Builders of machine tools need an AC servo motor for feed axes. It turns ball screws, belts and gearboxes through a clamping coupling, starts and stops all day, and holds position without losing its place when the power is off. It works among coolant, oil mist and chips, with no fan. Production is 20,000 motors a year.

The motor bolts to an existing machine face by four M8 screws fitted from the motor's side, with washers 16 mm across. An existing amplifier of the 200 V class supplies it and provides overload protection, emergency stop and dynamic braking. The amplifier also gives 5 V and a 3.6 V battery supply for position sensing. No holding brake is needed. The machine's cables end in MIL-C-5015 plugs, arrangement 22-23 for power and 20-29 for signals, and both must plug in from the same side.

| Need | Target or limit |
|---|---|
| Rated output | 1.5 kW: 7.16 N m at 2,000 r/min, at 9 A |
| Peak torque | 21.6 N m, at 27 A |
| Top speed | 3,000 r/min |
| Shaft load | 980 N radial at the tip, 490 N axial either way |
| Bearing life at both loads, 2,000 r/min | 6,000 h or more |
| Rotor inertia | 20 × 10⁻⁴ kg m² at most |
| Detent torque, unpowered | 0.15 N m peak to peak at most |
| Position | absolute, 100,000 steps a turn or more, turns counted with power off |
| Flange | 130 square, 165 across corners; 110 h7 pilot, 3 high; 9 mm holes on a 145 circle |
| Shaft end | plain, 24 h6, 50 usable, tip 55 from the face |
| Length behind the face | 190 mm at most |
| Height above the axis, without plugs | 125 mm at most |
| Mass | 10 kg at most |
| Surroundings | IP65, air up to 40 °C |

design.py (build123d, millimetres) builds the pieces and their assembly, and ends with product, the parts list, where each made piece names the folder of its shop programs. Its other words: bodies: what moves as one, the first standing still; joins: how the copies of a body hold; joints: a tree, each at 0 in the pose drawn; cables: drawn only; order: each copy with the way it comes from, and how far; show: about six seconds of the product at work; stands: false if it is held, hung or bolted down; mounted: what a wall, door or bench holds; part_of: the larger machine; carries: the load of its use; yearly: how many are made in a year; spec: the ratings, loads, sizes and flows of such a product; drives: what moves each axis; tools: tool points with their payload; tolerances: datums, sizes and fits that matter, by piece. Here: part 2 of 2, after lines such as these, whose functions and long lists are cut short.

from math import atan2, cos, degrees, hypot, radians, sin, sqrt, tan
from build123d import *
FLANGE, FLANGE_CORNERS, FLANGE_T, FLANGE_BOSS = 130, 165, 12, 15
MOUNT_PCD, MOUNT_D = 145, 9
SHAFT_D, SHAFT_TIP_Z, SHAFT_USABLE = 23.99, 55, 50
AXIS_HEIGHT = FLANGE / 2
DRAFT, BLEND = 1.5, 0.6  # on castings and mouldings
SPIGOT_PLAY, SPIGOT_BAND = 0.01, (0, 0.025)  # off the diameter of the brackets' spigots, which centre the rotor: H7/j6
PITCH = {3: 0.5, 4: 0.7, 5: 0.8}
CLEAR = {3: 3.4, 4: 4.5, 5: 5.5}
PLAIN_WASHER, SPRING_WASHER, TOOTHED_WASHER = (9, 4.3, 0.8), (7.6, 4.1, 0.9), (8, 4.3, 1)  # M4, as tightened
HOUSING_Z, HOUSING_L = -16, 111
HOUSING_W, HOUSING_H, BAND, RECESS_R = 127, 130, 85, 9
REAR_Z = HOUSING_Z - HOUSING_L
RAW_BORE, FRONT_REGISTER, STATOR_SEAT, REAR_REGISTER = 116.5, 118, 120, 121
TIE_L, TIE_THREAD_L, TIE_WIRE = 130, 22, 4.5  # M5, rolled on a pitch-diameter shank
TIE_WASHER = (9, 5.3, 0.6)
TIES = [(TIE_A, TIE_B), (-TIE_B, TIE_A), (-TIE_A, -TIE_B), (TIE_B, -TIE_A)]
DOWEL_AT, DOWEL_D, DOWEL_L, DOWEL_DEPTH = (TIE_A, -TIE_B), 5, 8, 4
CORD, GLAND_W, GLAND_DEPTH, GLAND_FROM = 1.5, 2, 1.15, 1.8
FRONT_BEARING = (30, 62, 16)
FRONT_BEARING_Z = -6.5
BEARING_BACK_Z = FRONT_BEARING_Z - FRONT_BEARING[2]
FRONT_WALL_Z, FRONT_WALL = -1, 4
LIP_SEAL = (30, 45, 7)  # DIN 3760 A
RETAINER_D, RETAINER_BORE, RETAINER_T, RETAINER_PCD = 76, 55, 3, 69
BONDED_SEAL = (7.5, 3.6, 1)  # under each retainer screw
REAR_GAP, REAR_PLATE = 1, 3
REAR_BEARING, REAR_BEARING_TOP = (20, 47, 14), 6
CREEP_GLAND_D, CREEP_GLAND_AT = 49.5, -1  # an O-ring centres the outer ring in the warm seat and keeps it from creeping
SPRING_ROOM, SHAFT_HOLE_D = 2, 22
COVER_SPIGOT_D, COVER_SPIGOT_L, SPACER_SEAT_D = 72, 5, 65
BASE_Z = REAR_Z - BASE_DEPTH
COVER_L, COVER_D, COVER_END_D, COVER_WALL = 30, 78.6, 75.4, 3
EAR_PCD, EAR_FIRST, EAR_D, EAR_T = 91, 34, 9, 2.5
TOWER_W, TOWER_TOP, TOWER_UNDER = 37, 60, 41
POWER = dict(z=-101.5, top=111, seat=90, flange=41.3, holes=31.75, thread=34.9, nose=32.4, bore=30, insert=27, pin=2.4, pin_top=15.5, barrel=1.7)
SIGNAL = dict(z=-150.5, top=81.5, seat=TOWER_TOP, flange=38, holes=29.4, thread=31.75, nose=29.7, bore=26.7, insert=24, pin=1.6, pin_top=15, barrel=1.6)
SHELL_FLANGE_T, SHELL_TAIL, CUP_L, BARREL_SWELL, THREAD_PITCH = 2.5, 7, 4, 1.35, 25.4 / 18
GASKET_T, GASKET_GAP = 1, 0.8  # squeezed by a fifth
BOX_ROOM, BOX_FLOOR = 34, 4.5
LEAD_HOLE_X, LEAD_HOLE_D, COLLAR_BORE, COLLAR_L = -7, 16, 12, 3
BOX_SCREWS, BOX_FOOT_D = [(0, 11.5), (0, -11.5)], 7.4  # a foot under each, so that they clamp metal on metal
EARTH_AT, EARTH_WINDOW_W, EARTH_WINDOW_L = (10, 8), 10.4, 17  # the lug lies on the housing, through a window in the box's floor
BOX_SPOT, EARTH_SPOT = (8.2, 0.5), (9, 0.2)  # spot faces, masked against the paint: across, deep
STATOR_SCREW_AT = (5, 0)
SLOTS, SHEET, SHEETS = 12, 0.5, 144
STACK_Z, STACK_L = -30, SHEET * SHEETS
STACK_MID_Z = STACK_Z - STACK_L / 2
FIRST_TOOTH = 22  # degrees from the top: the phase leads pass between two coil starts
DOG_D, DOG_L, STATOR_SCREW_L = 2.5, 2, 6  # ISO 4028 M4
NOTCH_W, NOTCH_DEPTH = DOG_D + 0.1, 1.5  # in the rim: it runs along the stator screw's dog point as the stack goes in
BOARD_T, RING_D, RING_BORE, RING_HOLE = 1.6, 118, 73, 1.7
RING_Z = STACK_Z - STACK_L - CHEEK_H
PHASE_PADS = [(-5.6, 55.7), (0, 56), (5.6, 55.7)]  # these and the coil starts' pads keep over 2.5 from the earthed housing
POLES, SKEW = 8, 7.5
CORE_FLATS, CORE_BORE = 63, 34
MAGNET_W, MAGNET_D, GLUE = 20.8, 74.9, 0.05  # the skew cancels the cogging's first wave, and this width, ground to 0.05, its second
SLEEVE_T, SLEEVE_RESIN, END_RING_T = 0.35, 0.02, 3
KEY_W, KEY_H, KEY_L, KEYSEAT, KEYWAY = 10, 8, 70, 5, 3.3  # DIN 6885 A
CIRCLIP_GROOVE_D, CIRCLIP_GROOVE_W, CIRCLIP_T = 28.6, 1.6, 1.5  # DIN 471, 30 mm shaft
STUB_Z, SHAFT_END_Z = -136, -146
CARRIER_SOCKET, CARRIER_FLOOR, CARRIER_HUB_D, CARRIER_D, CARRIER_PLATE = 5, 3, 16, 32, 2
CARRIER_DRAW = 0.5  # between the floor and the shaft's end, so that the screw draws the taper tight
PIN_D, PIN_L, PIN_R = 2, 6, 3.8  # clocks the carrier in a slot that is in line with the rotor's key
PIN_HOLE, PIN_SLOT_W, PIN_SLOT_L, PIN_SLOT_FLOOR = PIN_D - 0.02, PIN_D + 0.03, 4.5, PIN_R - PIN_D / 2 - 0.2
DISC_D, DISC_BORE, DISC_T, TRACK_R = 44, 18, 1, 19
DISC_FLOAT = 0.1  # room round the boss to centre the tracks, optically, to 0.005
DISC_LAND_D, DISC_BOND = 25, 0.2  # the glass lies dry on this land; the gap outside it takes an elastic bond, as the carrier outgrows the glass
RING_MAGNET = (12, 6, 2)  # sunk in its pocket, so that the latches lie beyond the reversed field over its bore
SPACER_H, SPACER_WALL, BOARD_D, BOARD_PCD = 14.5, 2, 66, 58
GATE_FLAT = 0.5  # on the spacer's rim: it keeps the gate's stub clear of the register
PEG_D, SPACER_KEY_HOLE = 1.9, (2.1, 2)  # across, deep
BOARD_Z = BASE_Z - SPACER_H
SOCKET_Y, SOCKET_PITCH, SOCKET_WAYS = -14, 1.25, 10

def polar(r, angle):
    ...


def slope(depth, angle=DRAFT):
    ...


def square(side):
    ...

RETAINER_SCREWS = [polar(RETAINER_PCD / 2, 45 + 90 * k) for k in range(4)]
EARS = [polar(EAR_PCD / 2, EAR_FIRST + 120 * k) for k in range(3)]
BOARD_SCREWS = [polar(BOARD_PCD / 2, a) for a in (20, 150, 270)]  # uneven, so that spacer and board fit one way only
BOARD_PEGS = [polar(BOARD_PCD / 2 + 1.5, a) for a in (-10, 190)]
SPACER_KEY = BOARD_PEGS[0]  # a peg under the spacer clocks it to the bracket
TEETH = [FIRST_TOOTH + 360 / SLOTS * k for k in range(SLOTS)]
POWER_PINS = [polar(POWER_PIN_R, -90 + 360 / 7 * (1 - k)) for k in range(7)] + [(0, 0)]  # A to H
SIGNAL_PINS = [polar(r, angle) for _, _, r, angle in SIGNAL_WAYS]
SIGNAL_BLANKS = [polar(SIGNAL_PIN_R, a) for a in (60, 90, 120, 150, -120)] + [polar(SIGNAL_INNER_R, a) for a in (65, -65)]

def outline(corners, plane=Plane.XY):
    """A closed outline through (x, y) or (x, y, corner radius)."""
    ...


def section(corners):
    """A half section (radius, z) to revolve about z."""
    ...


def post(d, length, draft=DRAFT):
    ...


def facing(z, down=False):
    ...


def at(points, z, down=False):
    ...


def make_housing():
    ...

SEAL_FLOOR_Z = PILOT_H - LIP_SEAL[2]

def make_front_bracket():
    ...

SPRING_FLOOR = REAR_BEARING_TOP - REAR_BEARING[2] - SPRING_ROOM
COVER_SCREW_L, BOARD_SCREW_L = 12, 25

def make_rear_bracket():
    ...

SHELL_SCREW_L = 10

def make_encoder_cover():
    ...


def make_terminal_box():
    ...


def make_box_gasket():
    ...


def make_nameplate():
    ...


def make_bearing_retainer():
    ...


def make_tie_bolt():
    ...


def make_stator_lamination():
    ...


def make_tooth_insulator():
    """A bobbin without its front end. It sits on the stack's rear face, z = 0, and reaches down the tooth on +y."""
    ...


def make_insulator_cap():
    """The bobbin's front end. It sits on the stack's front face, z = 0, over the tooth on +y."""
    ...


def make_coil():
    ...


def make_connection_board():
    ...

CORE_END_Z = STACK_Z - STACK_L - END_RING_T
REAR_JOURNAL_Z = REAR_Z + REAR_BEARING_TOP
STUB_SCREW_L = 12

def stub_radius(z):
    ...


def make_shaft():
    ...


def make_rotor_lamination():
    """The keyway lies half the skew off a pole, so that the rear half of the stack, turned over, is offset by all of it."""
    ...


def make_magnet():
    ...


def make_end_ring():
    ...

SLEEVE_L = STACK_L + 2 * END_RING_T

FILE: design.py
def make_rotor_sleeve():
    """Resin-glass tape, wound on under tension and cured: it follows the magnets' size and presses them to the core."""
    with BuildPart() as part:
        with BuildSketch():
            Circle(MAGNET_D / 2 + SLEEVE_T)
            Circle(MAGNET_D / 2 + SLEEVE_RESIN, mode=Mode.SUBTRACT)
        extrude(amount=SLEEVE_L)
    return part.part


# ---------------------------------------------------------------- encoder

DISC_SEAT = CARRIER_FLOOR + CARRIER_PLATE
CARRIER_TOP = DISC_SEAT + DISC_T
CARRIER_SEAT = [(stub_radius(SHAFT_END_Z + CARRIER_SOCKET) + 0.3, -CARRIER_SOCKET), *[(stub_radius(SHAFT_END_Z - z), z) for z in (0.3 - CARRIER_SOCKET, CARRIER_DRAW)]]
CARRIER_BOSS_D = DISC_BORE - 2 * DISC_FLOAT
BOND_FLOOR = DISC_SEAT - DISC_BOND


def make_disc_carrier():
    """z = 0 is level with the shaft's end; +z points to the board."""
    pocket, boss = RING_MAGNET[0] / 2 + GLUE, CARRIER_BOSS_D / 2
    with BuildPart() as part:
        revolve(section([(CLEAR[3] / 2, CARRIER_DRAW), *CARRIER_SEAT[::-1], (CARRIER_HUB_D / 2, -CARRIER_SOCKET), (CARRIER_HUB_D / 2, CARRIER_FLOOR),
                         (CARRIER_D / 2, CARRIER_FLOOR), (CARRIER_D / 2, BOND_FLOOR), (DISC_LAND_D / 2, BOND_FLOOR), (DISC_LAND_D / 2, DISC_SEAT),
                         (boss, DISC_SEAT), (boss, CARRIER_TOP - 0.3), (boss - 0.3, CARRIER_TOP),
                         (pocket + 0.3, CARRIER_TOP), (pocket, CARRIER_TOP - 0.3), (pocket, CARRIER_FLOOR), (CLEAR[3] / 2, CARRIER_FLOOR)]), Axis.Z)
        with Locations((0, -PIN_R, CARRIER_FLOOR)):
            Hole(PIN_HOLE / 2, CARRIER_FLOOR)
    return part.part


def make_encoder_spacer():
    """z = 0 stands on the base; +z points to the board."""
    r = SPACER_SEAT_D / 2 - 0.1
    with BuildPart() as part:
        revolve(section([(r - SPACER_WALL - 0.2, 0), (r, 0), (r - slope(SPACER_H, 0.7), SPACER_H), (r - SPACER_WALL, SPACER_H)]), Axis.Z)
        with Locations(*[(x, -y) for x, y in BOARD_SCREWS]):
            add(post(6.4, SPACER_H, 0.7))
        fillet(part.edges(Select.NEW), BLEND)
        with Locations(*at([(x, -y) for x, y in BOARD_SCREWS], SPACER_H, down=True)):
            add(post(CLEAR[3] + 0.2, SPACER_H, 0.6), mode=Mode.SUBTRACT)
        with Locations(*at([(x, -y) for x, y in BOARD_PEGS], 0)):
            add(post(3.4, SPACER_H, 0.7))
        fillet(part.edges(Select.NEW), BLEND)
        with Locations(*at([(x, -y) for x, y in BOARD_PEGS], SPACER_H)):
            add(post(PEG_D, BOARD_T, 3))
        with Locations(*at([(SPACER_KEY[0], -SPACER_KEY[1])], 0, down=True)):
            add(post(PEG_D, BOARD_T, 3))
        flat = [(r - GATE_FLAT, 0), (r + 1, 0), (r + 1, SPACER_H), (r - GATE_FLAT - slope(SPACER_H, 0.7), SPACER_H)]
        extrude(outline(flat, Plane.XZ), amount=r, both=True, mode=Mode.SUBTRACT)
    return part.part


def make_encoder_board():
    """The sensors are under it, at z = 0; its y is the motor's turned over."""
    with BuildPart() as part:
        with BuildSketch():
            Circle(BOARD_D / 2)
            with Locations(*[(x, -y) for x, y in BOARD_SCREWS]):
                Circle(3.2 / 2, mode=Mode.SUBTRACT)
            with Locations(*[(x, -y) for x, y in BOARD_PEGS]):
                Circle(2 / 2, mode=Mode.SUBTRACT)
        extrude(amount=BOARD_T)
    return part.part


# ---------------------------------------------------------------- bought parts

def make_ring(outer, bore, height):
    with BuildPart() as part:
        with BuildSketch():
            Circle(outer / 2)
            Circle(bore / 2, mode=Mode.SUBTRACT)
        extrude(amount=height)
    return part.part


def make_bearing_ring(size, outer):
    # A sealed deep-groove bearing; the balls are drawn with the inner ring, the seals with the outer
    bore, d, width = size
    pitch, ball = (bore + d) / 4, 0.15 * (d - bore)
    with BuildPart() as part:
        add(make_ring(d, 2 * pitch + 1.2 * ball, width) if outer else make_ring(2 * pitch - 1.2 * ball, bore, width))
        chamfer(part.edges().filter_by(GeomType.CIRCLE).group_by(SortBy.RADIUS)[-1 if outer else 0], 0.5)
        with Locations((0, 0, width / 2)):
            if outer:
                Torus(pitch, ball + 0.04, mode=Mode.SUBTRACT)
            else:
                with PolarLocations(pitch, 9):
                    Sphere(ball)
        if outer:
            with Locations((0, 0, 0.6), (0, 0, width - 1.6)):
                add(make_ring(2 * pitch + 1.2 * ball, 2 * pitch - 1.2 * ball + 0.3, 1))
    return part.part


def make_lip_seal():
    """Its lip faces out, toward the driven machine's oil and water."""
    bore, d, width = LIP_SEAL
    r, out = bore / 2, d / 2 + 0.1  # the standard's press allowance
    with BuildPart() as part:
        revolve(section([(out - 0.5, 0), (out, 0.8), (out, width), (out - 1.7, width), (out - 1.7, 1.6), (r + 2.2, 1.6), (r + 2.2, width - 1), (r + 0.6, width - 1),
                         (r - 0.15, width - 2), (r + 1, 2), (r + 1, 0)]), Axis.Z)
    return part.part


def make_o_ring(bore):
    with BuildPart() as part:
        Torus((bore + CORD) / 2, CORD / 2)
    return part.part


def make_circlip():
    with BuildPart() as part:
        with BuildSketch():
            with Locations((0, -0.7)):
                Circle(CIRCLIP_GROOVE_D / 2 + 2.8)
            with Locations((3.2, 16.8), (-3.2, 16.8)):
                Circle(2.4)
                Circle(1, mode=Mode.SUBTRACT)
            Circle(CIRCLIP_GROOVE_D / 2, mode=Mode.SUBTRACT)
            Rectangle(2, 25, align=(Align.CENTER, Align.MIN), mode=Mode.SUBTRACT)
        extrude(amount=CIRCLIP_T)
    return part.part


def make_wave_spring():
    """Single turn with a gap, four waves, drawn at its fitted height."""
    mean, width, strip, steps = 21.4, 3.8, 0.46, 48
    with BuildPart() as part:
        for k in range(steps):
            a = 5 + 350 * k / (steps - 1)
            z = SPRING_ROOM / 2 + (SPRING_ROOM - strip + 0.06) / 2 * sin(radians(4 * a))
            with BuildSketch(Plane((*polar(mean, a), z), x_dir=(*polar(1, a), 0), z_dir=(*polar(1, a + 90), 0))):
                Rectangle(width, strip)
        loft()
    return part.part


def make_key():
    with BuildPart() as part:
        with BuildSketch(Plane.XZ):
            SlotOverall(KEY_L - 0.1, KEY_W, rotation=90)
        extrude(amount=-KEY_H)
    return part.part


def make_dowel(d, length):
    with BuildPart() as part:
        Cylinder(d / 2, length, align=(Align.CENTER, Align.CENTER, Align.MIN))
        chamfer(part.edges().filter_by(GeomType.CIRCLE), 0.1 * d + 0.1)
    return part.part


def shank(d, length):
    return [(d / 2, 0), (d / 2, 0.12 * d - length), (0.38 * d, -length), (0, -length)]


def make_cap_screw(d, length):
    head, key = {3: (5.5, 2.5), 4: (7, 3)}[d]
    with BuildPart() as part:
        revolve(section([(0, d), (0.45 * head, d), (head / 2, 0.9 * d), (head / 2, 0), *shank(d, length)]), Axis.Z)
        with BuildSketch(facing(d)):
            RegularPolygon(key / 2, 6, major_radius=False)
        extrude(amount=-0.55 * d, mode=Mode.SUBTRACT)
    return part.part


def make_pan_screw(d, length):
    head, high = {3: (5.6, 2.4), 4: (8, 3.1)}[d]
    with BuildPart() as part:
        revolve(section([(0, high), (head / 2, high, 0.55 * high), (head / 2, 0), *shank(d, length)]), Axis.Z)
        for plane in (Plane.XZ, Plane.YZ):
            extrude(outline([(-0.55 * d, high), (0.55 * d, high), (0.2 * d, 0.3 * high), (-0.2 * d, 0.3 * high)], plane), amount=0.12 * d, both=True, mode=Mode.SUBTRACT)
    return part.part


def make_set_screw():
    with BuildPart() as part:
        revolve(section([(0, 0), *shank(4, STATOR_SCREW_L - DOG_L)[:-1], (DOG_D / 2, DOG_L - STATOR_SCREW_L), (DOG_D / 2, -STATOR_SCREW_L), (0, -STATOR_SCREW_L)]), Axis.Z)
        with BuildSketch():
            RegularPolygon(1, 6, major_radius=False)
        extrude(amount=-2.3, mode=Mode.SUBTRACT)
    return part.part


def flange_sketch(size, bore):
    with BuildSketch() as sketch:
        RectangleRounded(size["flange"], size["flange"], 3.5)
        Circle(bore / 2, mode=Mode.SUBTRACT)
        with Locations(*square(size["holes"])):
            Circle(3.2 / 2, mode=Mode.SUBTRACT)
    return sketch.sketch


def make_shell(size, earth=None):
    top, crest, root, bore = size["top"] - size["seat"] - GASKET_GAP, size["thread"] / 2, size["thread"] / 2 - 0.8, size["bore"] / 2
    # The coupling thread is drawn as rings
    thread = [(crest if k % 2 else root, top - 3 - k * THREAD_PITCH / 2) for k in range(17)]
    with BuildPart() as part:
        extrude(flange_sketch(size, size["insert"]), amount=SHELL_FLANGE_T)
        revolve(section([(size["insert"] / 2, -SHELL_TAIL), (size["insert"] / 2, SHELL_FLANGE_T + 1), (bore, SHELL_FLANGE_T + 1), (bore, top - 0.3), (bore + 0.3, top), (size["nose"] / 2 - 0.2, top),
                         (size["nose"] / 2, top - 0.2), (size["nose"] / 2, top - 2.7), *thread, (root, SHELL_FLANGE_T), (bore, 0), (bore, -SHELL_TAIL)]), Axis.Z)
        with Locations((bore, 0, SHELL_FLANGE_T + 1)):  # polarising key
            Box(2.6, 1.2, top - SHELL_FLANGE_T - 3.5, align=(Align.CENTER, Align.CENTER, Align.MIN))
        if earth:  # the maker's strap from the shell to the earth contact
            angle = degrees(atan2(earth[1], earth[0]))
            with BuildSketch(facing(-SHELL_TAIL)):
                Rectangle(bore - 0.2, size["pin"], rotation=angle, align=(Align.MIN, Align.CENTER))
                Circle(hypot(*earth), mode=Mode.SUBTRACT)
                with Locations(earth):
                    Circle(BARREL_SWELL * size["pin"] / 2, mode=Mode.SUBTRACT)
            extrude(amount=-0.5)
    return part.part


def make_insert(size, pins, blanks=()):
    with BuildPart() as part:
        with BuildSketch(facing(-SHELL_TAIL)):
            Circle(size["insert"] / 2)
        extrude(amount=SHELL_TAIL + SHELL_FLANGE_T)
        with BuildSketch(facing(SHELL_FLANGE_T)):
            with Locations(*pins, *blanks):
                Circle(0.9 * size["pin"])
        extrude(amount=0.8)
        with Locations(*pins):
            Hole(size["pin"] / 2, 10)
        for x, y in blanks:  # places without a contact are shut
            with Locations((x, y, SHELL_FLANGE_T + 0.8)):
                Hole(size["pin"] / 2, 0.8)
    return part.part


def make_contact(size):
    r, well, cup = size["pin"] / 2, size["barrel"] / 2, -SHELL_TAIL - CUP_L
    with BuildPart() as part:
        revolve(section([(0, size["pin_top"]), (r, size["pin_top"], 0.9 * r), (r, -SHELL_TAIL), (BARREL_SWELL * r, -SHELL_TAIL), (BARREL_SWELL * r, cup), (well, cup), (well, cup + 3), (0, cup + 3)]), Axis.Z)
    return part.part


def make_shell_gasket(size):
    with BuildPart() as part:
        extrude(flange_sketch(size, size["bore"] + 0.4), amount=GASKET_T)
    return part.part


def make_lead_bush():
    """Keeps the phase leads off the collar's edges."""
    r, end = COLLAR_BORE / 2, -BOX_FLOOR - COLLAR_L - 0.8
    with BuildPart() as part:
        revolve(section([(r - 1.2, 1, 0.5), (r + 1.7, 1, 0.4), (r + 1.7, 0), (r + 0.35, 0), (r + 0.35, -1), (r, end + 0.8), (r + 0.5, end + 0.8), (r - 0.4, end), (r - 1.2, end, 0.4)]), Axis.Z)
    return part.part


LUG_T, LUG_FLAT, LUG_RISE, LUG_ARM, LUG_BARREL_D = 0.8, 5, 35, 6.5, 3.6
LUG_PLANE = Plane((0, -LUG_FLAT, 0), x_dir=(1, 0, 0), z_dir=(0, *polar(1, 90 - LUG_RISE)))
LUG_MOUTH = LUG_PLANE.from_local_coords((0, -LUG_ARM, LUG_BARREL_D / 2))


def make_earth_lug():
    """Its barrel points to -y, and is bent up to bring the lead out of the window."""
    with BuildPart() as part:
        with BuildSketch():
            Circle(4)
            Rectangle(3, LUG_FLAT, align=(Align.CENTER, Align.MAX))
            Circle(4.3 / 2, mode=Mode.SUBTRACT)
        with BuildSketch(LUG_PLANE):
            Rectangle(3, 3, align=(Align.CENTER, Align.MAX))
        extrude(amount=LUG_T)
        with BuildSketch(Plane(LUG_MOUTH, z_dir=LUG_PLANE.y_dir)):
            Circle(LUG_BARREL_D / 2)
            Circle(1.05, mode=Mode.SUBTRACT)
        extrude(amount=4.5)
    return part.part


def make_spring_washer():
    """Drawn pressed flat."""
    with BuildPart() as part:
        add(make_ring(*SPRING_WASHER))
        Box(SPRING_WASHER[0], 0.5, 2 * SPRING_WASHER[2], align=(Align.MIN, Align.CENTER, Align.CENTER), mode=Mode.SUBTRACT)
    return part.part


def make_toothed_washer():
    outer, bore, height = TOOTHED_WASHER
    with BuildPart() as part:
        add(make_ring(outer, bore, height))
        with PolarLocations(outer / 2, 11):
            Box(1.6, 0.4, 2 * height, mode=Mode.SUBTRACT)
    return part.part


PLUG_W = (SOCKET_WAYS + 1) * SOCKET_PITCH
PLUG_GRIP = 0.04


def make_socket():
    """Side-entry header, 1.25 mm pitch; its mouth is at y = 0 and faces -y."""
    with BuildPart() as part:
        Box(PLUG_W + 2, 4.1, 4.25, align=(Align.CENTER, Align.MIN, Align.MIN))
        with Locations((0, 0, 0.6)):
            Box(PLUG_W - PLUG_GRIP, 3.3, 2.9, align=(Align.CENTER, Align.MIN, Align.MIN), mode=Mode.SUBTRACT)
            Box(4 - PLUG_GRIP, 3.3, 4, align=(Align.CENTER, Align.MIN, Align.MIN), mode=Mode.SUBTRACT)
    return part.part


def make_plug():
    with BuildPart() as part:
        with Locations((0, 3.3, 0.6)):
            Box(PLUG_W, 5.7, 2.85, align=(Align.CENTER, Align.MAX, Align.MIN))
            Box(4, 5.7, 3.6, align=(Align.CENTER, Align.MAX, Align.MIN))  # key and latch
    return part.part


# ---------------------------------------------------------------- places

MOTOR = Location(Plane((0, 0, AXIS_HEIGHT), x_dir=(0, 1, 0), z_dir=(1, 0, 0)))


def on_axis(z, turn=0, x=0, y=0):
    """At station z, pointing to the shaft's tip."""
    return MOTOR * Location((x, y, z), (0, 0, turn))


def rearward(z, x=0, y=0):
    """At station z, turned over about x."""
    return MOTOR * Location((x, y, z), (180, 0, 0))


OVER = Location((0, 0, 0), (0, 180, 0))


def on_top(size, height, x=0, y=0, turn=0):
    """Upright, about a receptacle's centre, at a height above the axis."""
    return Location((size["z"] + x, y, AXIS_HEIGHT + height), (0, 0, turn))


def shell_place(size, lift=0, x=0, y=0, turn=0):
    return on_top(size, size["seat"] + GASKET_GAP + lift, x, y, turn)


BOX_BASE = HOUSING_H / 2
BOX_SEAT, EARTH_SEAT = BOX_BASE + BOX_FLOOR - BOX_SPOT[1], BOX_BASE - EARTH_SPOT[1]
LUG_SEAT = EARTH_SEAT + TOOTHED_WASHER[2]
LUG_TOP, EAR_BACK_Z = LUG_SEAT + LUG_T, BASE_Z - EAR_T
GLAND_MID = GLAND_FROM + GLAND_W / 2
GLAND_ROOTS = {name: d - 2 * GLAND_DEPTH for name, d in dict(front=FRONT_REGISTER, rear=REAR_REGISTER, cover=COVER_SPIGOT_D).items()}
O_RING_BORES = {name: int(d) for name, d in GLAND_ROOTS.items()}  # as sold; fitted, they are stretched by about 1% or less
CREEP_RING_BORE = CREEP_GLAND_D - 2 * CORD
PLATE_BACK_Z = REAR_Z - REAR_GAP - REAR_PLATE

if __name__ == "__main__":
    stator_lamination, rotor_lamination, insulator, coil, magnet = make_stator_lamination(), make_rotor_lamination(), make_tooth_insulator(), make_coil(), make_magnet()
    cap, end_ring, dowel, power_contact, signal_contact = make_insulator_cap(), make_end_ring(), make_dowel(DOWEL_D, DOWEL_L), make_contact(POWER), make_contact(SIGNAL)
    tie_bolt, long_screw, box_screw, cover_screw = make_tie_bolt(), make_cap_screw(3, BOARD_SCREW_L), make_pan_screw(4, 10), make_cap_screw(4, COVER_SCREW_L)
    shell_screw, flat_washer, tie_washer, bonded_seal = make_pan_screw(3, SHELL_SCREW_L), make_ring(7, 3.2, 0.5), make_ring(*TIE_WASHER), make_ring(*BONDED_SEAL)
    plain_washer, spring_washer, toothed_washer = make_ring(*PLAIN_WASHER), make_spring_washer(), make_toothed_washer()
    assembly = Compound(children=[
        on_axis(0) * make_front_bracket(),  # Front bracket-1
        on_axis(HOUSING_Z) * make_housing(),  # Housing-1
        on_axis(REAR_Z) * make_rear_bracket(),  # Rear bracket-1
        on_axis(BASE_Z) * make_encoder_cover(),  # Encoder cover-1
        on_top(POWER, BOX_BASE) * make_terminal_box(),  # Terminal box-1
        on_top(POWER, BOX_BASE - (GASKET_T - GASKET_GAP) / 2) * make_box_gasket(),  # Box gasket-1
        Location((STACK_MID_Z, -HOUSING_W / 2, AXIS_HEIGHT), (90, 0, 0)) * make_nameplate(),  # Nameplate-1
        *[on_axis(STACK_Z - SHEET * (k + 1), FIRST_TOOTH) * stator_lamination for k in range(SHEETS)],  # Stator lamination
        *[on_axis(STACK_Z - STACK_L, a) * OVER * insulator for a in TEETH],  # Tooth insulator
        *[on_axis(STACK_Z, a) * cap for a in TEETH],  # Insulator cap
        *[on_axis(STACK_MID_Z, a) * coil for a in TEETH],  # Stator coil
        on_axis(RING_Z - BOARD_T) * make_connection_board(),  # Connection board-1
        on_top(POWER, STATOR_SEAT / 2 - NOTCH_DEPTH + STATOR_SCREW_L, *STATOR_SCREW_AT) * make_set_screw(),  # Stator screw-1
        on_axis(0) * make_shaft(),  # Shaft-1
        on_axis(STACK_MID_Z, y=CORE_BORE / 2 - KEYSEAT) * make_key(),  # Key-1
        *[on_axis(STACK_Z - SHEET * (k + 1)) * rotor_lamination for k in range(SHEETS // 2)],  # Rotor lamination
        *[on_axis(STACK_MID_Z - SHEET * k) * OVER * rotor_lamination for k in range(SHEETS // 2)],  # Rotor lamination
        *[on_axis(STACK_MID_Z, 360 / POLES * k + SKEW / 2) * magnet for k in range(POLES)],  # Rotor magnet
        *[on_axis(STACK_Z - STACK_L, 360 / POLES * k - SKEW / 2) * magnet for k in range(POLES)],  # Rotor magnet
        *[on_axis(z) * end_ring for z in (STACK_Z, CORE_END_Z)],  # End ring
        on_axis(CORE_END_Z) * make_rotor_sleeve(),  # Rotor sleeve-1
        on_axis(BEARING_BACK_Z) * make_bearing_ring(FRONT_BEARING, False),  # Front bearing inner-1
        on_axis(BEARING_BACK_Z) * make_bearing_ring(FRONT_BEARING, True),  # Front bearing outer-1
        on_axis(REAR_JOURNAL_Z - REAR_BEARING[2]) * make_bearing_ring(REAR_BEARING, False),  # Rear bearing inner-1
        on_axis(REAR_JOURNAL_Z - REAR_BEARING[2]) * make_bearing_ring(REAR_BEARING, True),  # Rear bearing outer-1
        on_axis(FRONT_BEARING_Z) * make_circlip(),  # Circlip-1
        on_axis(BEARING_BACK_Z - RETAINER_T) * make_bearing_retainer(),  # Bearing retainer-1
        *[on_axis(FRONT_WALL_Z - BONDED_SEAL[2], 0, x, y) * bonded_seal for x, y in RETAINER_SCREWS],  # Bonded seal
        *[on_axis(FRONT_WALL_Z, 0, x, y) * long_screw for x, y in RETAINER_SCREWS],  # Retainer screw
        on_axis(SEAL_FLOOR_Z) * make_lip_seal(),  # Lip seal-1
        on_axis(REAR_Z + SPRING_FLOOR) * make_wave_spring(),  # Wave spring-1
        on_axis(HOUSING_Z - GLAND_MID) * make_o_ring(GLAND_ROOTS["front"]),  # Front O-ring-1
        on_axis(REAR_Z + GLAND_MID) * make_o_ring(GLAND_ROOTS["rear"]),  # Rear O-ring-1
        on_axis(BASE_Z - GLAND_MID) * make_o_ring(GLAND_ROOTS["cover"]),  # Cover O-ring-1
        on_axis(REAR_Z + CREEP_GLAND_AT) * make_o_ring(CREEP_RING_BORE),  # Bearing O-ring-1
        *[on_axis(z, 0, *DOWEL_AT) * dowel for z in (HOUSING_Z + DOWEL_DEPTH - DOWEL_L, REAR_Z - DOWEL_DEPTH)],  # Dowel
        *[rearward(PLATE_BACK_Z, x, y) * tie_washer for x, y in TIES],  # Tie washer
        *[rearward(PLATE_BACK_Z - TIE_WASHER[2], x, y) * tie_bolt for x, y in TIES],  # Tie bolt
        rearward(SHAFT_END_Z) * make_disc_carrier(),  # Disc carrier-1
        on_axis(SHAFT_END_Z - CARRIER_FLOOR, y=PIN_R) * make_dowel(PIN_D, PIN_L),  # Carrier pin-1
        rearward(SHAFT_END_Z - DISC_SEAT) * make_ring(DISC_D, DISC_BORE, DISC_T),  # Code disc-1
        rearward(SHAFT_END_Z - CARRIER_FLOOR) * make_ring(*RING_MAGNET),  # Ring magnet-1
        rearward(SHAFT_END_Z - CARRIER_FLOOR) * make_cap_screw(3, STUB_SCREW_L),  # Carrier screw-1
        rearward(BASE_Z) * make_encoder_spacer(),  # Encoder spacer-1
        rearward(BOARD_Z) * make_encoder_board(),  # Encoder board-1
        *[rearward(BOARD_Z - BOARD_T, x, y) * long_screw for x, y in BOARD_SCREWS],  # Board screw
        on_axis(BOARD_Z - BOARD_T, y=SOCKET_Y) * OVER * make_socket(),  # Harness socket-1
        on_axis(BOARD_Z - BOARD_T, y=SOCKET_Y) * OVER * make_plug(),  # Harness plug-1
        *[rearward(EAR_BACK_Z, x, y) * plain_washer for x, y in EARS],  # Cover washer
        *[rearward(EAR_BACK_Z - PLAIN_WASHER[2], x, y) * spring_washer for x, y in EARS],  # Spring washer
        *[rearward(EAR_BACK_Z - PLAIN_WASHER[2] - SPRING_WASHER[2], x, y) * cover_screw for x, y in EARS],  # Cover screw
        on_top(POWER, BOX_BASE + BOX_FLOOR, LEAD_HOLE_X) * make_lead_bush(),  # Lead bush-1
        *[on_top(POWER, BOX_SEAT, x, y) * toothed_washer for x, y in BOX_SCREWS],  # Toothed washer
        *[on_top(POWER, BOX_SEAT + TOOTHED_WASHER[2], x, y) * box_screw for x, y in BOX_SCREWS],  # Box screw
        on_top(POWER, EARTH_SEAT, *EARTH_AT) * toothed_washer,  # Toothed washer-3
        on_top(POWER, LUG_SEAT, *EARTH_AT) * make_earth_lug(),  # Earth lug-1
        on_top(POWER, LUG_TOP, *EARTH_AT) * plain_washer,  # Earth washer-1
        on_top(POWER, LUG_TOP + PLAIN_WASHER[2], *EARTH_AT) * spring_washer,  # Spring washer-4
        on_top(POWER, LUG_TOP + PLAIN_WASHER[2] + SPRING_WASHER[2], *EARTH_AT) * make_pan_screw(4, 8),  # Earth screw-1
        shell_place(POWER, -(GASKET_T + GASKET_GAP) / 2) * make_shell_gasket(POWER),  # Power gasket-1
        shell_place(POWER) * make_shell(POWER, earth=POWER_PINS[3]),  # Power receptacle-1
        shell_place(POWER) * make_insert(POWER, POWER_PINS),  # Power insert-1
        *[shell_place(POWER, 0, x, y) * power_contact for x, y in POWER_PINS],  # Power contact
        *[shell_place(POWER, SHELL_FLANGE_T, x, y) * flat_washer for x, y in square(POWER["holes"])],  # Flat washer
        *[shell_place(POWER, SHELL_FLANGE_T + 0.5, x, y, 20) * shell_screw for x, y in square(POWER["holes"])],  # Receptacle screw
        shell_place(SIGNAL, -(GASKET_T + GASKET_GAP) / 2) * make_shell_gasket(SIGNAL),  # Encoder gasket-1
        shell_place(SIGNAL) * make_shell(SIGNAL),  # Encoder receptacle-1
        shell_place(SIGNAL) * make_insert(SIGNAL, SIGNAL_PINS, SIGNAL_BLANKS),  # Encoder insert-1
        *[shell_place(SIGNAL, 0, x, y) * signal_contact for x, y in SIGNAL_PINS],  # Encoder contact
        *[shell_place(SIGNAL, SHELL_FLANGE_T, x, y, 20) * shell_screw for x, y in square(SIGNAL["holes"])],  # Receptacle screw
    ])


# ---------------------------------------------------------------- product

def copies(name, last, first=1, step=1):
    return [f"{name}-{k}" for k in range(first, last + 1, step)]


def made(folder, material, finish, **more):
    return {"folder": folder, "material": material, "finish": finish, **more}


def bought(name, finish, material=None, grams=None, **more):
    return {"bought": name, "finish": finish, **({"material": material} if material else {}), **({"grams": grams} if grams else {}), **more}


def put(names, way=None, travel=None, **more):
    names = [names] if isinstance(names, str) else names
    return {"put": names, **({"from": way, "travel": travel} if way else {}), **more}


def stacked(sheets):
    return [put(sheets[0]), *[put(sheet, REAR, 5) for sheet in sheets[1:]]]


def radial(angle):
    """Outward along the tooth or pole at this angle from the top."""
    return [0, *polar(1, angle + 90)]


def spot(x, y, z):
    return [z, x, AXIS_HEIGHT + y]


def cup(size, pin):
    return [size["z"] + pin[0], pin[1], AXIS_HEIGHT + size["seat"] + GASKET_GAP - SHELL_TAIL - CUP_L]


def in_box(x, y, height):
    """From the power receptacle's centre, above the box's floor."""
    return [POWER["z"] + x, y, AXIS_HEIGHT + BOX_BASE + BOX_FLOOR + height]


def cable(d, colour, *points):
    return {"d": d, "finish": f"{colour} plastic", "through": [["frame", p, way] for p, way in points]}


def lead(colour, start, way, loop, pin):
    """From start, through its loop in the terminal box, straight up into a contact's crimp barrel."""
    points = [start, *[in_box(*place) for place in loop], cup(POWER, pin)]
    ways = [way, *[[b - a for a, b in zip(before, after)] for before, after in zip(points, points[2:])], UP]
    return cable(LEAD_D, colour, *zip(points, ways))


def harness_wire(colour, k, pin):
    """The ten wires run side by side through the harness's bends, and fan out in the tower."""
    side = k - (SOCKET_WAYS - 1) / 2
    points = [(spot(-side * SOCKET_PITCH, PLUG_Y, PLUG_Z), DOWN)]
    for centre, r, first, last in HARNESS_BENDS:
        turn = 1 if last > first else -1
        for angle in range(first, last + turn, 45 * turn):
            x, y = polar(r + turn * side * HARNESS_PITCH, angle)
            points.append((spot(centre[0] + x, centre[1] + y, HARNESS_Z), [0, *polar(1, angle + 90 * turn)]))
    fan = spot(0.5 * (side * HARNESS_PITCH + pin[1]), TOWER_UNDER - 1, (HARNESS_Z + SIGNAL["z"] + pin[0]) / 2)
    top = cup(SIGNAL, pin)
    return cable(WIRE_D, colour, *points, (fan, [1.5 * (b - a) if axis < 2 else b - a for axis, (a, b) in enumerate(zip(points[-1][0], top))]), (top, UP))


FRONT, REAR, UP, DOWN = [1, 0, 0], [-1, 0, 0], [0, 0, 1], [0, 0, -1]
PAINT, BLACK = "#3f4045 paint", "blackened steel"
POWER_NAME = "MIL-C-5015 box receptacle 22-23P, 8 removable crimp contacts size 12 with reduced barrels for AWG 16, contact D strapped to the shell, 500 V, 23 A"
SIGNAL_NAME = "MS3102A20-29P box receptacle, 10 of 17 contacts size 16"

STATOR_SHEETS, ROTOR_SHEETS = copies("Stator lamination", SHEETS), copies("Rotor lamination", SHEETS)
ROTOR_PACKS = {"front pack": ROTOR_SHEETS[:SHEETS // 2], "rear pack": ROTOR_SHEETS[SHEETS // 2:]}

# Supply rails, all from the amplifier, which also holds the breaker, the overload trip, the emergency stop and the dynamic brake:
#   phases U, V, W: 200 V class, 9 A rated, 27 A peak; power contacts A, B, C -> AWG 16 PTFE leads -> connection board -> four coils a phase, in star
#   earth: power contact D -> strap -> receptacle's shell; D -> green-yellow lead -> ring lug on a bare seat of the housing -> box screws -> terminal box
#   G and H are kept for the braked version
#   encoder: 5 V, 0.15 A on S, return on R; 3.6 V battery, 10 uA, on F, return on G; data pairs A-B and C-D; mode on M -> harness -> plug on the board
#   shield: N -> harness -> board screw -> rear bracket
# The leads lie in loops, so that the receptacle comes 40 mm out of the box to take its contacts. The earth lead is the longest, and takes no pull.
LEAD_D = 1.9
PHASE_LOOPS = {
    "red": [(-10, -4.5, -12), (-8, -2.5, -7), (-10, 1, 2.5), (-9, 9.5, 6.5), (-1.5, 15, 5), (10, 13.5, 4), (14.5, 8.5, 3.5), (14, 2.5, 3.5), (8.5, -3, 5)],
    "white": [(-6, -2, -8), (-7.5, -3, 4), (-10, 6, 9.5), (-4, 14.5, 7.5), (6.5, 13, 6.5), (10, 5.5, 5.5), (5, -2.5, 3), (1.5, -6.5, 5)],
    "black": [(-7.5, 2.5, -10.5), (-6, -0.5, -2.5), (-8.5, 3, 6), (-6, 10, 9.5), (1.5, 13, 8.5), (7.5, 8.5, 5), (6, 0.5, 1.5), (2, -4, 1.5), (-4, -5.5, 4.5)]}
EARTH_LOOP = [(6.5, -8, 5), (-1.5, -10, 7), (-9.5, -5, 8), (-12.5, 3, 8.5), (-9, 13, 9.5), (0.5, 15, 9.5), (7, 11.5, 9), (8, 5, 6), (2.5, 1, 2.5), (-5, 1, 4)]
PHASE_LEADS = [lead(colour, spot(*pad, RING_Z), FRONT, loop, pin) for (colour, loop), pad, pin in zip(PHASE_LOOPS.items(), PHASE_PADS, POWER_PINS)]
EARTH_LEAD = lead("#7fb52a", in_box(EARTH_AT[0], EARTH_AT[1] + LUG_MOUTH.Y, LUG_SEAT + LUG_MOUTH.Z - BOX_BASE - BOX_FLOOR), [0, *polar(1, 180 - LUG_RISE)], EARTH_LOOP, POWER_PINS[3])

# The harness is about 155 long and lies in an S behind the board, so that the cover stands 80 mm off while it is plugged in
PLUG_Y, PLUG_Z, HARNESS_Z = SOCKET_Y - 2.4, BOARD_Z - BOARD_T - 2, BOARD_Z - BOARD_T - 6
WIRE_D, HARNESS_PITCH = 0.8, 0.9
HARNESS_BENDS = [((11, -17), 9, 270, 360), ((11, -8), 9, 0, 90), ((-16, 10), 9, 270, 90), ((-9, 28), 9, 270, 360)]  # centre, radius, from and to angle
HARNESS = [harness_wire(colour, k, pin) for k, (colour, pin) in enumerate(zip(("blue", "purple", "green", "orange", "yellow", "black", "white", "grey", "red", "brown"), SIGNAL_PINS))]

product = {
    "name": "AC servo motor, 130 mm flange, 1.5 kW",
    "yearly": 20000,
    "pieces": {
        "Front bracket": made("front_bracket", "aluminium A380", PAINT),
        "Housing": made("housing", "aluminium 6063-T6", PAINT),
        "Rear bracket": made("rear_bracket", "aluminium A380", PAINT),
        "Encoder cover": made("encoder_cover", "aluminium A380", PAINT),
        "Terminal box": made("terminal_box", "aluminium A380", PAINT),
        "Box gasket": made("box_gasket", "rubber NBR", "black rubber"),
        "Nameplate": made("nameplate", "PET", "#b9bcc0 plastic"),
        "Stator lamination": made("stator_lamination", "electrical steel M400-50A", "steel"),
        "Tooth insulator": made("tooth_insulator", "PBT-GF30 V0", "#d9cf8e plastic"),
        "Insulator cap": made("insulator_cap", "PBT-GF30 V0", "#d9cf8e plastic"),
        "Stator coil": made("stator_coil", "copper", "copper"),
        "Connection board": made("connection_board", "FR4", "green plastic"),
        "Shaft": made("shaft", "steel C45", "steel"),
        "Rotor lamination": made("rotor_lamination", "electrical steel M400-50A", "steel"),
        "End ring": made("end_ring", "stainless steel 304", "stainless steel"),
        "Bearing retainer": made("bearing_retainer", "steel DC01", "zinc steel"),
        "Tie bolt": made("tie_bolt", "bolt steel 23MnB4", PAINT, threads=[{"male": True, "d": 5, "pitch": PITCH[5], "from": [0, 0, -TIE_L], "to": [0, 0, TIE_THREAD_L - TIE_L]}]),
        "Disc carrier": made("disc_carrier", "aluminium 6061-T6", "aluminium"),
        "Encoder spacer": made("encoder_spacer", "PBT-GF30 V0", "black plastic"),
        "Encoder board": made("encoder_board", "FR4", "green plastic"),
        "Key": bought("parallel key DIN 6885 A 10x8x70", "steel", "steel C45", 43),
        "Rotor magnet": bought("NdFeB N42SH loaf magnet 20.8 x 5.9 x 36, nickel-plated", "nickel", "NdFeB", 31),
        "Rotor sleeve": bought("resin-glass banding tape, class F, 20 mm wide, wound in two layers", "#c9b36a plastic", "glass-fibre fabric", 12),
        "Front bearing inner": bought("ball bearing 6206-2RS C3 30x62x16", "steel", "bearing steel 100Cr6", 110),
        "Front bearing outer": bought("ball bearing 6206-2RS C3 30x62x16", "steel", "bearing steel 100Cr6", 90),
        "Rear bearing inner": bought("ball bearing 6204-2RS C3 20x47x14", "steel", "bearing steel 100Cr6", 56),
        "Rear bearing outer": bought("ball bearing 6204-2RS C3 20x47x14", "steel", "bearing steel 100Cr6", 50),
        "Circlip": bought("circlip DIN 471 30x1.5", BLACK, "spring steel", 3.3, flexible=True),
        "Lip seal": bought("radial shaft seal DIN 3760 A 30x45x7 NBR", "black rubber", "rubber NBR", 9),
        "Wave spring": bought("wave spring washer for 47 mm bearing, free height 3.8, 129 N at 2", BLACK, "spring steel", 1.8, flexible=True),
        "Front O-ring": bought(f"ORING {O_RING_BORES['front']}x{CORD}", "black rubber", "rubber NBR"),
        "Rear O-ring": bought(f"ORING {O_RING_BORES['rear']}x{CORD}", "black rubber", "rubber NBR"),
        "Cover O-ring": bought(f"ORING {O_RING_BORES['cover']}x{CORD}", "black rubber", "rubber NBR"),
        "Bearing O-ring": bought(f"ORING {CREEP_RING_BORE}x{CORD}", "black rubber", "rubber NBR"),
        "Carrier pin": bought(f"ISO2338 {PIN_D}x{PIN_L}", "stainless steel"),
        "Dowel": bought(f"ISO2338 {DOWEL_D}x{DOWEL_L}", "steel"),
        "Tie washer": bought("serrated safety washer S5 5.3x9x0.6", PAINT, "spring steel", 0.2),
        "Retainer screw": bought(f"ISO4762 M3x{BOARD_SCREW_L}", BLACK),
        "Bonded seal": bought("bonded seal washer M3 3.6x7.5x1, steel with NBR lip", "zinc steel", "steel DC01", 0.2),
        "Board screw": bought(f"ISO4762 M3x{BOARD_SCREW_L}", "zinc steel"),
        "Carrier screw": bought(f"ISO4762 M3x{STUB_SCREW_L}", "stainless steel"),
        "Cover screw": bought(f"ISO4762 M4x{COVER_SCREW_L}", BLACK),
        "Cover washer": bought("ISO7089 M4", BLACK),
        "Stator screw": bought(f"dog-point set screw ISO 4028 M4x{STATOR_SCREW_L}", BLACK, "alloy steel 42CrMo4", 0.3,
                               threads=[{"male": True, "d": 4, "pitch": PITCH[4], "from": [0, 0, 0], "to": [0, 0, DOG_L - STATOR_SCREW_L]}]),
        "Box screw": bought("ISO7045 M4x10", "zinc steel"),
        "Toothed washer": bought("serrated lock washer DIN 6798 A 4.3x8", "zinc steel", "spring steel", 0.2),
        "Lead bush": bought("rubber cable bush, grommet for a 12 mm hole, silicone", "black rubber", "silicone", 0.5),
        "Earth screw": bought("ISO7045 M4x8", "zinc steel"),
        "Earth washer": bought("ISO7089 M4", "zinc steel"),
        "Spring washer": bought("spring lock washer DIN 127 B 4.1x7.6x0.9", "zinc steel", "spring steel", 0.2),
        "Earth lug": bought("angled crimp ring terminal M4, 1.5 mm2", "tin", "copper", 0.6),
        "Receptacle screw": bought(f"ISO7045 M3x{SHELL_SCREW_L}", PAINT),
        "Flat washer": bought("ISO7089 M3", PAINT),
        "Code disc": bought("glass code disc 44x18x1, reflective chrome tracks, 17 bit", "chrome", "glass", 3.2),
        "Ring magnet": bought("NdFeB N35SH ring magnet 12x6x2, diametric", "nickel", "NdFeB", 1.3),
        "Harness socket": bought("JST GH header SM10B-GHS-TB, 10 ways", "#ece6d2 plastic", "PA6", 0.3),
        "Harness plug": bought("JST GH plug GHR-10V-S, 10 ways", "white plastic", "PBT-GF30", 0.3),
        "Power gasket": bought("flange gasket for MIL-C-5015 shell 22, NBR 1 mm", "black rubber", "rubber NBR", 1.1),
        "Power receptacle": bought(POWER_NAME, "#45464a paint", "aluminium", 27),
        "Power insert": bought(POWER_NAME, "#0e0e10 plastic", "bakelite", 8),
        "Power contact": bought(POWER_NAME, "silver", "brass", 1.1),
        "Encoder gasket": bought("flange gasket for MIL-C-5015 shell 20, NBR 1 mm", "black rubber", "rubber NBR", 1),
        "Encoder receptacle": bought(SIGNAL_NAME, "#5b5c50 paint", "aluminium", 23),
        "Encoder insert": bought(SIGNAL_NAME, "#10121a plastic", "bakelite", 6),
        "Encoder contact": bought(SIGNAL_NAME, "silver", "brass", 0.5),
    },
    "bodies": {
        "frame": ["Front bracket-1"],
        "rotor": ["Shaft-1", "Key-1", *ROTOR_SHEETS, *copies("Rotor magnet", 2 * POLES), *copies("End ring", 2), "Rotor sleeve-1", "Front bearing inner-1", "Rear bearing inner-1",
                  "Circlip-1", "Disc carrier-1", "Carrier pin-1", "Code disc-1", "Ring magnet-1", "Carrier screw-1"],
    },
    "joins": [  # screws without a locking washer go in with thread locker, which is not listed
        *[[a, b, "glue"] for stack in (STATOR_SHEETS, *ROTOR_PACKS.values()) for a, b in zip(stack, stack[1:])],  # bonding varnish, baked under pressure
        *[[sheet, "Housing-1", "press"] for sheet in STATOR_SHEETS],  # shrunk in, with the housing at 170 C
        *[[sheet, "Shaft-1", "press"] for sheet in ROTOR_SHEETS],
        *[[f"Stator coil-{k + 1}", f"{name}-{k + 1}", "linked"] for name in ("Tooth insulator", "Insulator cap") for k in range(SLOTS)],  # needle-wound, then the whole stator is varnished
        *[[name, "Connection board-1", "solder"] for name in copies("Stator coil", SLOTS)],
        *[[name, "Connection board-1", "glue"] for name in copies("Tooth insulator", SLOTS)],  # epoxy on the cheeks
        *[[name, "Rotor sleeve-1", "glue"] for name in copies("Rotor magnet", 2 * POLES) + copies("End ring", 2)],  # by the tape's own resin
        *[[f"Rotor magnet-{k + 1}", ROTOR_SHEETS[SHEETS // 4 + k // POLES * SHEETS // 2], "glue"] for k in range(2 * POLES)],  # each lies on all 72 sheets of its half
        *[[name, "Shaft-1", "press"] for name in ("End ring-1", "End ring-2", "Front bearing inner-1", "Rear bearing inner-1")],
        ["Circlip-1", "Shaft-1", "snap"],
        ["Lip seal-1", "Front bracket-1", "press"],
        ["Dowel-1", "Front bracket-1", "press"],
        ["Dowel-2", "Rear bracket-1", "press"],
        ["Carrier pin-1", "Disc carrier-1", "press"],
        ["Code disc-1", "Disc carrier-1", "glue"],  # elastic UV acrylate gel for 125 C, modulus 20 MPa at most, in the gap under the glass only
        ["Ring magnet-1", "Disc carrier-1", "glue"],
        ["Harness socket-1", "Encoder board-1", "solder"],
        ["Harness plug-1", "Harness socket-1", "press"],  # it also latches
        ["Nameplate-1", "Housing-1", "glue"],
    ],
    "joints": [{"name": "shaft", "type": "hinge", "on": "frame", "moves": "rotor", "at": [0, 0, AXIS_HEIGHT], "axis": FRONT}],
    # All twelve coils drive all sixteen magnets, whose poles alternate round the rotor; one of each is named
    "drives": [{"joint": "shaft", "by": ["Stator coil-1", "Rotor magnet-1"], "rated": 7.16, "peak": 21.6, "speed": 18000, "brake": False}],
    "tools": [{"on": "Shaft-1", "at": [SHAFT_TIP_Z, 0, AXIS_HEIGHT], "payload_kg": 100}],
    "carries": [{"on": ["Shaft-1"], "newtons": 980}],
    "cables": [*PHASE_LEADS, EARTH_LEAD, *HARNESS],
    "order": [
        # The die stacks the sheets in its chokes, and each stack is baked to a pack before it is handled
        {"group": "stator", "steps": [
            *stacked(STATOR_SHEETS),
            put(copies("Tooth insulator", SLOTS), REAR, 80),
            put(copies("Insulator cap", SLOTS), FRONT, 10),
            put(copies("Stator coil", SLOTS), in_place="wound"),
            put("Connection board-1", REAR, 10)]},  # a comb holds the wire ends to the tabs' pattern
        *[{"group": name, "steps": stacked(sheets)} for name, sheets in ROTOR_PACKS.items()],
        {"group": "front", "steps": [  # on the bench, hub up, with the retainer in plain view
            put("Front bracket-1"),
            put("Dowel-1", REAR, 10),
            put("Front O-ring-1", REAR, 10),
            put(["Front bearing inner-1", "Front bearing outer-1"], REAR, 20),
            put("Bearing retainer-1", REAR, 10),
            put(copies("Bonded seal", 4), FRONT, 10),
            put(copies("Retainer screw", 4), FRONT, 30)]},
        {"group": "rotor", "steps": [
            put("Shaft-1"),
            put("End ring-1", REAR, 125),
            put("Key-1", UP, 15),
            *[put(f"@{name}", REAR, 120) for name in ROTOR_PACKS],  # each warmed to 150 C and pushed home in one stroke
            *[put(f"Rotor magnet-{k + 1}", radial(360 / POLES * k + (SKEW if k < POLES else -SKEW) / 2), 15) for k in range(2 * POLES)],
            put("End ring-2", REAR, 50),
            put("Rotor sleeve-1", in_place="wound"),
            put(["Rear bearing inner-1", "Rear bearing outer-1"], REAR, 30),
            put("@front", FRONT, 85),  # a sleeve through the lip seal's seat presses on the inner ring
            put("Circlip-1", FRONT, 70)]},
        {"group": "rear", "steps": [
            put("Rear bracket-1"), put("Dowel-2", FRONT, 10), put("Rear O-ring-1", FRONT, 10), put("Cover O-ring-1", REAR, 10),
            put("Wave spring-1", FRONT, 20), put("Bearing O-ring-1", FRONT, 10)]},
        # On a master taper under a microscope, the tracks are centred to 0.005, and their zero and the magnet's pole are turned to the pin; then the glue is cured
        {"group": "disc", "steps": [put("Disc carrier-1"), put("Carrier pin-1", REAR, 10), put("Code disc-1", REAR, 10), put("Ring magnet-1", REAR, 10)]},
        {"group": "board", "steps": [put("Encoder board-1"), put("Harness socket-1", REAR, 10)]},
        {"group": "cover", "steps": [
            put("Encoder cover-1"),
            put("Encoder gasket-1", UP, 10),
            put(["Encoder receptacle-1", "Encoder insert-1", *copies("Encoder contact", len(SIGNAL_PINS))], UP, 20),
            put(copies("Receptacle screw", 8, 5), UP, 30)]},
        put("Housing-1"),
        put("Stator screw-1", UP, 10),  # half a turn short, to guide the stack's notch; tightened when the housing is cold
        put("@stator", REAR, 120),  # the leads lie tucked round the insulators' cheeks; once the housing is cold they are hooked out through their hole, and crimped
        put("@rotor", FRONT, 140),
        put("@rear", REAR, 30),
        put(copies("Tie washer", 4), REAR, 20),
        put(copies("Tie bolt", 4), REAR, 130),
        put("Box gasket-1", UP, 10),
        put("Terminal box-1", UP, 10),
        put(copies("Toothed washer", 3), UP, 30),
        put(copies("Box screw", 2), UP, 35),
        put("Lead bush-1", UP, 30),
        put("Earth lug-1", UP, 30),
        put("Earth washer-1", UP, 30),
        put("Spring washer-4", UP, 30),
        put("Earth screw-1", UP, 35),
        put("Power gasket-1", UP, 10),
        put(["Power receptacle-1", "Power insert-1", *copies("Power contact", len(POWER_PINS))], UP, 20),  # the four crimped contacts click in first, above the box
        put(copies("Flat washer", 4), UP, 25),
        put(copies("Receptacle screw", 4), UP, 30),
        put("@disc", REAR, 15),
        put("Carrier screw-1", REAR, 20),
        put("Encoder spacer-1", REAR, 20),
        put("@board", REAR, 10),
        put(copies("Board screw", 3), REAR, 30),
        put("Harness plug-1", DOWN, 6),
        put("@cover", REAR, 80),
        put(copies("Cover washer", 3), REAR, 40),
        put(copies("Spring washer", 3), REAR, 40),
        put(copies("Cover screw", 3), REAR, 40),
        put("Lip seal-1", FRONT, 65),
        put("Nameplate-1", [0, -1, 0], 10),
    ],  # A run against a reference encoder then stores the poles' offset and the angle's correction in the encoder
    "show": [
        {"move": {"shaft": 90}, "seconds": 0.7},
        {"move": {"shaft": 180}, "seconds": 0.7},
        {"move": {"shaft": 1440}, "seconds": 2.6, "steady": True},
        {"move": {"shaft": 0}, "seconds": 2},
    ],
    "tolerances": {name: {"features": [{"at": [(d - SPIGOT_PLAY) / 2, 0, z + way * along], "size": SPIGOT_BAND} for along in (GLAND_FROM / 2, GLAND_FROM + GLAND_W + 0.3)]}
                   for name, d, z, way in (("Front bracket", FRONT_REGISTER, HOUSING_Z, -1), ("Rear bracket", REAR_REGISTER, 0, 1))},
    "stands": False,
    "mounted": ["Front bracket-1"],
    "part_of": "machine tool feed axis",
    "spec": {
        "size": [SHAFT_TIP_Z - BASE_Z + COVER_L, FLANGE, AXIS_HEIGHT + POWER["top"]],
        "grams": 9000,
        "volts": 200, "watts": 1500, "ip": 65,
        "mates": [["Front bracket-1", f"PCD {MOUNT_PCD}"]],
        "loads": [{"on": "Shaft-1", "newtons": 980, "way": DOWN, "at": [SHAFT_TIP_Z, 0, AXIS_HEIGHT]}, {"on": "Shaft-1", "newtons": 490, "way": REAR, "at": [SHAFT_TIP_Z, 0, AXIS_HEIGHT]},
                  {"joint": "shaft", "newton_metres": 21.6}],
    },
}
